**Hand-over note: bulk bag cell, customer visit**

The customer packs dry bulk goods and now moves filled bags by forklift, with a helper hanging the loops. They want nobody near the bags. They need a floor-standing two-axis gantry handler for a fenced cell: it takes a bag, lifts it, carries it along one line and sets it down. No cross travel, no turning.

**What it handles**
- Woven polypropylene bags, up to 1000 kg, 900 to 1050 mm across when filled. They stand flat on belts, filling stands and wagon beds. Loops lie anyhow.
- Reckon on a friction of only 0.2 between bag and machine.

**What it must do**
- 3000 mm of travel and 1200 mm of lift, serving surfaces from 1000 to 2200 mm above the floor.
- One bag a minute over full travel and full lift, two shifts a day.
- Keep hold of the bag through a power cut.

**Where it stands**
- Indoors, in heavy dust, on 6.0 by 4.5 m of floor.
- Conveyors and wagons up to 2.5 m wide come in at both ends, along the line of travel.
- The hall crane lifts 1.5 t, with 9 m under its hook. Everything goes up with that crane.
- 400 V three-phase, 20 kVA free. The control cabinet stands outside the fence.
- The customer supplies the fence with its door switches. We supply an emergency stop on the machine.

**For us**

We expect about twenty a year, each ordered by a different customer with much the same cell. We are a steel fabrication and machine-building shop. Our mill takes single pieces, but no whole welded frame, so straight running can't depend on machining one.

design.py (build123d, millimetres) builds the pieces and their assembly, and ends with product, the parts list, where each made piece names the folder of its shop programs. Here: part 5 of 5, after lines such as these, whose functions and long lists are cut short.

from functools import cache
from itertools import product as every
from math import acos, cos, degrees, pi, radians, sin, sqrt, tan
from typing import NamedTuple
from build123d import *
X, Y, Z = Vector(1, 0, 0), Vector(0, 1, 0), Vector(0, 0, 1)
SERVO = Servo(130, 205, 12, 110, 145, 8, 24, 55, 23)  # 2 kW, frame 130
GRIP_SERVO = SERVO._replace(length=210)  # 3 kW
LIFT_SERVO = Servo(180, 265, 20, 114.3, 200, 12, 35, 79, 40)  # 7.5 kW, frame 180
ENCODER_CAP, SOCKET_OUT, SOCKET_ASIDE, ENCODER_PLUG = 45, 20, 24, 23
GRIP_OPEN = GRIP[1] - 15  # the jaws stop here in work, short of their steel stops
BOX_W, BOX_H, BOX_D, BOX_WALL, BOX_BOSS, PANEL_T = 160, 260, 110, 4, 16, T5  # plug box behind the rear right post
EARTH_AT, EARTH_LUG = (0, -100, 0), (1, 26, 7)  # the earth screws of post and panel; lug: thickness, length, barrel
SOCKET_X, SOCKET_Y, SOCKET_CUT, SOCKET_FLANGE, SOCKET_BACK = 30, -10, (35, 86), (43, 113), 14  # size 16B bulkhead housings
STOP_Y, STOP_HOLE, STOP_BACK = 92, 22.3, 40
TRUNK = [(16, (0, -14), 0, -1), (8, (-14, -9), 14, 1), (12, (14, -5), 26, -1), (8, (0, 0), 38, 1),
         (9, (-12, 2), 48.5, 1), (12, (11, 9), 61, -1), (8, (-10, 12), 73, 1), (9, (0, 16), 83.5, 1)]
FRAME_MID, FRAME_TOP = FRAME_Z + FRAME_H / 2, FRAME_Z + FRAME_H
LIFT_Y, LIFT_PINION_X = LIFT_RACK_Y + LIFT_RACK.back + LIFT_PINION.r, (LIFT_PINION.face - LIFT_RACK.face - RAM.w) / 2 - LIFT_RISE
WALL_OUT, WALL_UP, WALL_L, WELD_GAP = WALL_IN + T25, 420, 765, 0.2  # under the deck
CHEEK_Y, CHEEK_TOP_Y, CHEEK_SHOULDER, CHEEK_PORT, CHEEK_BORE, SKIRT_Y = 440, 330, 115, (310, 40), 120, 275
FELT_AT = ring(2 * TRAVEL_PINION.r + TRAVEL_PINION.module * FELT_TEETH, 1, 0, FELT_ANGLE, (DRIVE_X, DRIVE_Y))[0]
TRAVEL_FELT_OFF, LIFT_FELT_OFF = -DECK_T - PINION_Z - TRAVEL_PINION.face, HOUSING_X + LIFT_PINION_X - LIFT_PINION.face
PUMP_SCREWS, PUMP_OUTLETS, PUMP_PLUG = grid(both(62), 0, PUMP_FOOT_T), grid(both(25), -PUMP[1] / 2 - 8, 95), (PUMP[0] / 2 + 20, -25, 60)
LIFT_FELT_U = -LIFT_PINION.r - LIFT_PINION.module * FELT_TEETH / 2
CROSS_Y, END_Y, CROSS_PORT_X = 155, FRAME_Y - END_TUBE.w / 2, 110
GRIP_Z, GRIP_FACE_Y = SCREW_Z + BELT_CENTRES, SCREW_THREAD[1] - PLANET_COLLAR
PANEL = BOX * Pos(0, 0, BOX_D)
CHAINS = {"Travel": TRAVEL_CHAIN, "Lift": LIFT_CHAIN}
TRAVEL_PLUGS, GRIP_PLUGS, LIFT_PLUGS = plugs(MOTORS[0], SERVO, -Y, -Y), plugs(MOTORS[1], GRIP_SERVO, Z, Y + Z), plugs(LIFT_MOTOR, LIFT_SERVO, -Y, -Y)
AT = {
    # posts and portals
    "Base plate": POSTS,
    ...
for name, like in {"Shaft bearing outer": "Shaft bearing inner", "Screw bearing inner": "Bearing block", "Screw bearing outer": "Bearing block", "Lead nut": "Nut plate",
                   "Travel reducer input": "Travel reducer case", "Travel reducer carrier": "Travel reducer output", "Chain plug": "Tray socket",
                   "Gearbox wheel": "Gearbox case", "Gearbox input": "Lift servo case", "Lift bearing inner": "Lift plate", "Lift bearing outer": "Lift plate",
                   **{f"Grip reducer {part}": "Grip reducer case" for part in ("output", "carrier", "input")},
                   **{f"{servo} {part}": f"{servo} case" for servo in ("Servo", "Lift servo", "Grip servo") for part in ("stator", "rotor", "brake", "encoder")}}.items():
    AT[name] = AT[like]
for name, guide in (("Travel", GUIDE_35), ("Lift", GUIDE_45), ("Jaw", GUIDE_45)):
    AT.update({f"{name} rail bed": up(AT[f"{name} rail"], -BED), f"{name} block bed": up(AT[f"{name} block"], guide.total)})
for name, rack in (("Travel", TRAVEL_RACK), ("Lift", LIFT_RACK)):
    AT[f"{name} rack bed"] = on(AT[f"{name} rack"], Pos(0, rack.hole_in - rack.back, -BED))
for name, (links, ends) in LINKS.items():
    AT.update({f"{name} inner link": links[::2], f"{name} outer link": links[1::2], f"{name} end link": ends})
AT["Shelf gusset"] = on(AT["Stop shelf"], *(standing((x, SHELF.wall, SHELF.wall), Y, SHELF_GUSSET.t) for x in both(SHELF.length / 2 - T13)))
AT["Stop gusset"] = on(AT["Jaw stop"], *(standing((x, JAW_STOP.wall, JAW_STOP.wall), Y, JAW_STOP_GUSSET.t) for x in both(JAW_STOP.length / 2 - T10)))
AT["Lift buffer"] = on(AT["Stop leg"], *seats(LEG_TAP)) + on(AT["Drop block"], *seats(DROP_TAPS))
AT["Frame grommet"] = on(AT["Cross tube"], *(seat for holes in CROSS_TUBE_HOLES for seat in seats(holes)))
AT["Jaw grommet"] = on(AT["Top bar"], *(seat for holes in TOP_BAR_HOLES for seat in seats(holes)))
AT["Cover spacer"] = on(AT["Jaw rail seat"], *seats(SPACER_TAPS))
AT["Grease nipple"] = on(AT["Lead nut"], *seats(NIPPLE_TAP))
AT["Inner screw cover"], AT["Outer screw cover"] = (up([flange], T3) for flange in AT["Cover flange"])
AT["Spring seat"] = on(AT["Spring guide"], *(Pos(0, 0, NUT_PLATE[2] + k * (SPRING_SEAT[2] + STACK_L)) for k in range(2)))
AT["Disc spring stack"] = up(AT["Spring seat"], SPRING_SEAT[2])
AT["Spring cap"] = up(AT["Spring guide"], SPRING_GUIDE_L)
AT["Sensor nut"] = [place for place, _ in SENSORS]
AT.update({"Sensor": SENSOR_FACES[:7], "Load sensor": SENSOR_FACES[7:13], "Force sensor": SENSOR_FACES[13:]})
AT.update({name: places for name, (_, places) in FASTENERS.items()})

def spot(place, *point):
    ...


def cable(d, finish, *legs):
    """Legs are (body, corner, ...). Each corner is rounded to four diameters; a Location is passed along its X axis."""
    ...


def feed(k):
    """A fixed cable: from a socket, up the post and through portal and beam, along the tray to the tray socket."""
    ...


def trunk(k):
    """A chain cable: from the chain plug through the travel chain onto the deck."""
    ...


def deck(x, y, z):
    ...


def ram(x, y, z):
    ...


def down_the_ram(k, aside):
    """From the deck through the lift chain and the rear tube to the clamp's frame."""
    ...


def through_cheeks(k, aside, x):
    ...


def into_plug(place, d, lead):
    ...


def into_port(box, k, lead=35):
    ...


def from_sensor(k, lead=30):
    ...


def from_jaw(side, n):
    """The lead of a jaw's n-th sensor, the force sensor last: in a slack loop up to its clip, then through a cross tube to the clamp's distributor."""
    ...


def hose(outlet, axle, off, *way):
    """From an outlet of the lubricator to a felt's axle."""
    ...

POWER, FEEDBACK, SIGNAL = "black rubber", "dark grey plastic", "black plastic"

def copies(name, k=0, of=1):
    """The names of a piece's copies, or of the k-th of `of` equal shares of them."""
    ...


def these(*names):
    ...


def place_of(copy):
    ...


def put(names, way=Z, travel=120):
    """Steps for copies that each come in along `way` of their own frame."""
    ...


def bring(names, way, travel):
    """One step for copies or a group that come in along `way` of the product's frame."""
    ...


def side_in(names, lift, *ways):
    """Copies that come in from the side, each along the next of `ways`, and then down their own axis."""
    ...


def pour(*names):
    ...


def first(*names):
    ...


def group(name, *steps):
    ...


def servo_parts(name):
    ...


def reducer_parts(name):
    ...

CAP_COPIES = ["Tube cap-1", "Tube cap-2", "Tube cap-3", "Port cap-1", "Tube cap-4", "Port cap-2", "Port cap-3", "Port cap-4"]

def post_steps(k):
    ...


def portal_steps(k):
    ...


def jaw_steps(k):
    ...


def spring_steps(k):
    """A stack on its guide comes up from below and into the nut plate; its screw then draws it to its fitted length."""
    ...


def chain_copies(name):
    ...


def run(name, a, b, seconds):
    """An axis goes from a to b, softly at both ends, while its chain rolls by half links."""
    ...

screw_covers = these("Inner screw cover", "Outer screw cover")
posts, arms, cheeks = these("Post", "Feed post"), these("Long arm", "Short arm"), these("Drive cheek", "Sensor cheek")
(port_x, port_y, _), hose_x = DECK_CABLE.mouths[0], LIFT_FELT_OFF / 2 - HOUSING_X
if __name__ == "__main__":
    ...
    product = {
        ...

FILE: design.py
        # Supply, from a cabinet that stands apart with the isolator and the breakers, by the two sockets on the rear right post:
        #   400 V three-phase, 15 kVA, to three servo drives. Lift: 22 A, 55 A peak, 32 A breaker, cable 4G6 + brake pair, braking resistor.
        #   Travel: 5 A, 15 A peak; grip: 7 A, 21 A peak; 10 A breakers, cables 4G1.5 + brake pair.
        #   24 V 5 A from the cabinet's power supply: three brakes (3 A) by the drives' brake outputs; fifteen sensors and the lubricator (0.7 A, 2 A fuse)
        #   by two distributors and their trunks to the PLC, the two force sensors to analogue inputs.
        #   5 V from each drive to its absolute encoder, by a screened cable of its own.
        #   Eight fixed cables run from the sockets to the tray socket; the chains' cables unplug there, and at the motors and distributors.
        #   The stop button's two channels go by the signal socket to the safety relay: the drives ramp down, then it sets the brakes and cuts their torque.
        #   That relay takes the doors of the cell's fence too. Both pinions are open, as they run 4.4 m above the floor, out of reach.
        #   Earth: a core in each motor cable, and a wire each from the power socket to the post and to the plug panel.
        "cables": [
            *(cable(d, finish, feed(k)) for k, ((d, *_), finish) in enumerate(zip(TRUNK, (POWER, FEEDBACK, POWER, FEEDBACK, SIGNAL, POWER, FEEDBACK, SIGNAL)))),
            cable(16, POWER, *trunk(0), ("carriage", deck(-325, 200, 34), deck(-467, 200, 34), deck(-467, -56, 34), *into_plug(LIFT_PLUGS[0], LIFT_SERVO.plug, 70))),
            cable(8, FEEDBACK, *trunk(1), ("carriage", deck(-311, 175, 30), deck(-445, 175, 30), deck(-445, -30, 30), *into_plug(LIFT_PLUGS[1], ENCODER_PLUG, 75))),
            cable(12, POWER, *trunk(2), *down_the_ram(2, -13), ("ram", ram(-13, 40, GRIP_Z + SOCKET_ASIDE), *into_plug(GRIP_PLUGS[0], GRIP_SERVO.plug, 263))),
            cable(8, FEEDBACK, *trunk(3), *down_the_ram(3, 0),
                  ("ram", ram(0, 40, GRIP_Z + 10), ram(104.5, 40, GRIP_Z + 10), *into_plug(GRIP_PLUGS[1], ENCODER_PLUG, 11.3))),
            cable(9, SIGNAL, *trunk(4), *down_the_ram(4, 12), ("ram", ram(12, 40, FRAME_TOP - 50), ram(110, 20, FRAME_TOP - 50), *into_port(1, 10))),
            cable(12, POWER, *trunk(5), ("carriage", *through_cheeks(5, -11, 262), deck(262, -70, 34),
                                         deck(262, -70, 470), *into_plug(TRAVEL_PLUGS[0], SERVO.plug, 120))),
            cable(8, FEEDBACK, *trunk(6), ("carriage", *through_cheeks(6, 0, 244), deck(244, -60, 34),
                                           deck(244, -60, 540), *into_plug(TRAVEL_PLUGS[1], ENCODER_PLUG, 100))),
            cable(9, SIGNAL, *trunk(7), ("carriage", *through_cheeks(7, 10, 270), deck(280, 240, 100), *into_port(0, 10, 53))),
            *(cable(5, SIGNAL, ("carriage", *from_sensor(k), deck(-330, CHEEK_PORT[0] + 6 * k, 54), deck(250, CHEEK_PORT[0] + 6 * k, 54),
                                deck(300 + 8 * k, 200, 75), *into_port(0, 9 - k, 35 + 10 * k))) for k in range(2)),
            cable(5, SIGNAL, ("carriage", *from_sensor(2, 55), *into_port(0, 7))),
            *(cable(5, SIGNAL, ("carriage", *from_sensor(3 + k, 45 - 12 * k), deck(296 - 12 * k, -20, 160), *into_port(0, k, 60))) for k in range(2)),
            cable(5, SIGNAL, ("carriage", *from_sensor(5, 39), deck(port_x, port_y + 4, -110), deck(port_x, port_y + 4, 90), *into_port(0, 2, 43))),
            cable(5, SIGNAL, ("carriage", *(spot(AT["Lubricator"][0], PUMP_PLUG[0] + more, *PUMP_PLUG[1:]) for more in (0, 18)), deck(172, CHEEK_PORT[0] + 11, 47),
                              deck(250, CHEEK_PORT[0] + 11, 47), deck(325, 230, 80), *into_port(0, 6, 60))),
            hose(0, "Lift felt axle", LIFT_FELT_OFF, deck(hose_x, CHEEK_PORT[0] - 9, PUMP_OUTLETS[0][2]), deck(hose_x, CHEEK_PORT[0] - 9, WALL_UP + 30),
                 deck(hose_x, LIFT_Y - LIFT_FELT_U, WALL_UP + 30)),
            hose(1, "Travel felt axle", TRAVEL_FELT_OFF, deck(160, CHEEK_PORT[0] - 9, 50), deck(242, CHEEK_PORT[0] - 9, 50), deck(232, port_y - 4, 120),
                 deck(port_x, port_y - 4, 120), deck(port_x, port_y - 4, -70), deck(FELT_AT[0], -110, -70)),
            cable(5, SIGNAL, ("ram", *from_sensor(6, 60), ram(160, 330, FRAME_MID + 16), ram(CROSS_PORT_X + 6, 262, FRAME_MID + 18),
                              ram(CROSS_PORT_X + 6, 90, FRAME_MID + 18), *into_port(1, 8))),
            *(from_jaw(side, n) for side in range(2) for n in range(4)),
            cable(5, SIGNAL, ("frame", spot(PANEL, 0, STOP_Y, PANEL_T - STOP_BACK), spot(PANEL, 0, STOP_Y, -70),
                              spot(PANEL, SOCKET_X + 10, 27, -70), spot(PANEL, SOCKET_X + 10, 27, PANEL_T - SOCKET_BACK))),
            cable(5, "green plastic", ("frame", *(spot(AT["Earth lug"][0], EARTH_LUG[1] + more, 0, 4) for more in (0, 18)),
                                       spot(PANEL, -SOCKET_X, -48, -50), spot(PANEL, -SOCKET_X, -48, PANEL_T - SOCKET_BACK))),
            cable(5, "green plastic", ("frame", *(spot(AT["Earth lug"][1], EARTH_LUG[1] + more, 0, 4) for more in (0, 20)),
                                       spot(PANEL, 46, -100, -55), spot(PANEL, -SOCKET_X - 8, -100, -55),
                                       spot(PANEL, -SOCKET_X - 8, -48, -55), spot(PANEL, -SOCKET_X - 8, -48, PANEL_T - SOCKET_BACK))),
        ],
        # Posts, portals and bridge are craned in slings; the ram and the clamp by eye bolts in the threads of their cap and pad
        "order": [
            *(step for k in range(4) for step in post_steps(k)),
            *(step for k in range(2) for step in portal_steps(k)),
            *put("Cap dowel"), *put("Cap washer"), *put("Cap bolt"),
            *group("bridge", first("Bridge foot-1"), put("Bridge beam"), put("Bridge foot-2", -Z), put("Tie plate", Y, 400), put("Bridge gusset", X, 200),
                   put(CAP_COPIES[4:]), put(these("Rail seat", "Rack seat", copies("Sensor flag", 0, 2))), put("Buffer upright", Y), put("Upright gusset", X),
                   put(arms, Z, 200), put("Buffer head"), put("Tray arm", Y), pour("Travel rail bed", "Travel rack bed"),
                   put("Travel rail"), put("Travel rail screw"), put("Travel rack"), put("Travel rack screw"),
                   [{"put": [copy], "path": [[2080 - place_of(copy).position.X, 0, 0], [0, 0, 90], [0, 150 if place_of(copy).position.Y > 0 else -150, 0]]}
                    for copy in copies("Travel block")],
                   put("Travel buffer", Z, 60), put("Tray-1"), put("Tray-2"), put("Tray screw"), put(copies("Grommet", 1, 2), Z, 40),
                   put(these("Tray socket", "Chain plug")), put("Connector screw")),

            *bring("@bridge", Z, 300), *put("Bridge dowel"), *put("Bridge washer"), *put("Bridge bolt"),
            *group("ram", first("Ram flange"), put("Ram tube-1"), put("Ram tube-2"), put("Ram gusset", X), put("Ram cap"),
                   put(these("Lift rail seat", "Lift rack seat", "Shelf pad", copies("Sensor flag", 1, 2))),
                   pour("Lift rail bed", "Lift rack bed"), put("Lift rail"), put("Lift rail screw"), put("Lift rack"), put("Lift rack screw")),
            *(step for k in range(2) for step in group(f"shelf {k + 1}", first(copies("Stop shelf", k, 2)), put(copies("Shelf gusset", k, 2), X),
                                                         put(copies("Shelf finger", k, 2)))),
            *group("head", first("Ram head"), put("Drop block", -Z), put("Head rib", Y), put("Head grommet"), put(copies("Lift buffer")[1:])),
            *group("pinion shaft", first("Pinion shaft"), put(["Shaft bearing inner-1", "Shaft bearing outer-1"], Z, 250),
                   put("Inner spacer", Z, 250), put("Outer spacer", Z, 250),
                   put(["Shaft bearing inner-2", "Shaft bearing outer-2"], Z, 250), put("Lock nut", Z, 200), put(these("Shaft key", "Coupling key"), Z, 30)),
            *group("travel drive", first("Drive stand"), bring("@pinion shaft", -Z, 260), put("Bearing cap"),
                   put("Bearing cap screw"), put("Travel pinion", -Z), put("Travel washer"),
                   put("Travel pinion screw"), put("Coupling", Z, 150), put(reducer_parts("Travel")),
                   put("Reducer screw", Z, 350), put(copies("Set screw", 0, 2))),
            *group("lift pinion", first("Lift pinion"), put(these("Lift bearing inner", "Lift bearing outer"), Z, 250), put("Lift key", Z, 30)),
            *group("lift drive", first("Gearbox case", "Gearbox input", "Gearbox wheel"), put("Lift plate", -Z, 150),
                   put("Gearbox screw"), bring("@lift pinion", X, 260), put("Lift washer"), put("Lift pinion screw")),
            *group("carriage", first("Deck"), put("Guide wall", Y, 520), put(cheeks), put("Skirt"), put("Jack block"), put("Stop leg", -Z),
                   pour("Travel block bed", "Lift block bed"), put(these("Cheek grommet", "Deck grommet"), Z, 40),
                   put(["Lift felt axle-1", "Lift felt-1"]), put(["Travel felt axle-1", "Travel felt-1"]),
                   put("Lift block", -Z, 60), put("Lift block screw", Z, 60), put("Lift buffer-1"), bring("@ram", -Z, 1250),
                   bring("@head", Z, 300), put("Head screw"), bring("@shelf 1", -Y, 100), bring("@shelf 2", Y, 100), put("Shelf screw"),
                   bring("@lift drive", -X, 200), put("Lift plate washer"), put("Lift plate screw"), put("Jack nut-2"), put("Jack screw-2"),
                   put(servo_parts("Lift servo")), put("Lift servo screw", Z, 350), put("Lift hub screw"), put(copies("Sensor")[:6]), put(copies("Sensor nut")[:6])),
            *bring("@carriage", Z, 2400), *put("Deck screw", Z, 60),
            *bring("@travel drive", Z, 150), *side_in("Stand washer", 60, -Y, X, -Y, -Y), *side_in("Stand screw", 60, -Y, X, -Y, -Y),
            *put("Jack nut-1"), *put("Jack screw-1"), *put("Lubricator"), *put("Lubricator screw"),
            *put(servo_parts("Servo")), *put(copies("Servo screw", 0, 2), Z, 300), *put("Hub screw-1"),
            *(step for k in range(2) for step in jaw_steps(k)),
            *(step for k in range(2) for step in group(f"screw cover {k + 1}", first(copies("Cover flange", k, 2)), put(screw_covers[k]))),
            *group("grip screw", first("Lead screw"), bring("@screw cover 1", -Y, 1100), bring("@screw cover 2", Y, 1100), put("Lead nut", Z, 500),
                   put("Grease nipple"), put("Nut plate", Z, 500), side_in("Nut screw", 60, Z, Z, Z, -Z, -Z, -Z)),
            *group("grip drive", first("Grip plate"), put(reducer_parts("Grip")), put("Grip reducer screw"),
                   put(servo_parts("Grip servo")), put(copies("Servo screw", 1, 2), Z, 300), put("Hub screw-2"),
                   put("Motor pulley"), put("Set screw-3"), put("Belt shield"), put("Shield screw")),
            *(step for k in range(8) for step in group(f"jaw stop {k + 1}", first(copies("Jaw stop", k, 8)), put(copies("Stop gusset", k, 8), X))),
            *group("clamp", first("Side tube-1"), put(these("Cross tube", "End tube"), Z, 250), put("Side tube-2", X),
                   put("Clamp pad"), put("Jaw rail seat"), put(these("End seat", "Middle seat")),
                   bring("Motor lug", Z, 250), put("Sensor tab-7"), pour("Jaw rail bed"), put("Jaw rail"), put("Jaw rail screw"), put("Cover spacer"),
                   put("Frame grommet", Z, 30), put("Distributor-2", Z, 40), put(copies("Distributor screw", 1, 2), Z, 40),
                   put("Cable clip", Z, 40), put("Clip screw", Z, 40), put("Sensor-7"), put("Sensor nut-7"),
                   bring("@jaw 1", -Y, 700), bring("@grip screw", Y, 1500), bring("@jaw 2", Y, 700), *map(spring_steps, range(4)), put("Spring screw"),
                   put("Force sensor"), put(copies("Sensor nut")[13:]), put("Screw pulley", Z, 200), put("Set screw-4"),
                   bring("@grip drive", Z, 420), put("Lug washer", Z, 40), put("Lug screw", Z, 40),
                   [{"put": [plug], "path": [[30, 0, 0], [0, 40, 0], [0, 0, 300]]} for plug in ("Motor plug-5", "Motor plug-4")],
                   # The closed belt comes down on the motor's pulley, is passed over the screw's end, and is tightened in the lugs' slots
                   [{"put": ["Belt-1"], "in_place": "wound"}], put("Belt guard", -Z, 150), put("Guard screw", Z, 40),
                   *(put([f"Screw bearing inner-{k}", f"Screw bearing outer-{k}"]) for k in (1, 2)), put("Bearing block"), put("Bearing block screw", Z, 50),
                   *(bring(f"@jaw stop {k + 1}", Y * (1 if k > 1 else -1) if k < 4 else -Z, 100) for k in range(8)), put("Jaw stop screw", Z, 50),
                   put("Centring ring"), put("Flange dowel")),
            *bring("@clamp", -Z, 200), *side_in("Flange washer", 80, *[-X] * 4, *[X] * 4), *side_in("Flange bolt", 80, *[-X] * 4, *[X] * 4),
            *put("Tow arm"), *put("Tow screw"), *put("Chain mast", X), *put("Mast screw"), *put("Chain horn"),
            *put("Horn screw", Z, 60), *put("Distributor-1"), *put(copies("Distributor screw", 0, 2)),
            # Each chain comes clipped together with its cables in it, and is laid in as one
            *({"put": these(chain_copies(name), f"{name} end link"), "in_place": "threaded"} for name in CHAINS),
            *put("Travel chain screw", Z, 40), *put("Lift chain screw", Z, 40),
            *put(these(copies("Motor plug")[:3], "Lift plug"), Z, 30),
            *put("Side cover", X, 200), *put("Cover screw"), *put("Hood-1", Y, 300), *put("Hood-2", Y, 300), *put("Hood screw"),
            *put("Cable entry"), *put("Plug box"), *put("Box screw"), *put("Earth washer-1"), *put("Earth lug-1"), *put("Earth screw-1"),
            *group("panel", first("Plug panel"), put("Socket"), put("Socket screw"), put("Stop button"), put("Button nut"),
                   put("Earth screw-2"), put("Earth washer-2"), put("Earth lug-2"), put("Earth nut")),
            *bring("@panel", Y, 100), *put("Panel screw"),
        ],
        "show": [
            {"move": {"grip": GRIP_OPEN}, "seconds": 0.5},
            *run("Lift", 0, 560, 0.6),
            *run("Travel", 0, -1120, 0.9),
            *run("Lift", 560, 0, 0.6),
            {"move": {"grip": 0}, "seconds": 0.6},
            *run("Lift", 0, 1120, 1),
            *run("Travel", -1120, 1440, 1.6),
            *run("Lift", 1120, 0, 1),
            {"move": {"grip": GRIP_OPEN}, "seconds": 0.5},
        ],
        "carries": [{"on": copies("Facing"), "newtons": 9810}],
        "stands": False,
        "mounted": copies("Base plate"),  # by M24 anchors, which come with the floor
        "spec": {"grams": 4200000, "volts": 400, "watts": 12500,
                 "loads": [{"joint": "grip", "newtons": 50000}]},
    }
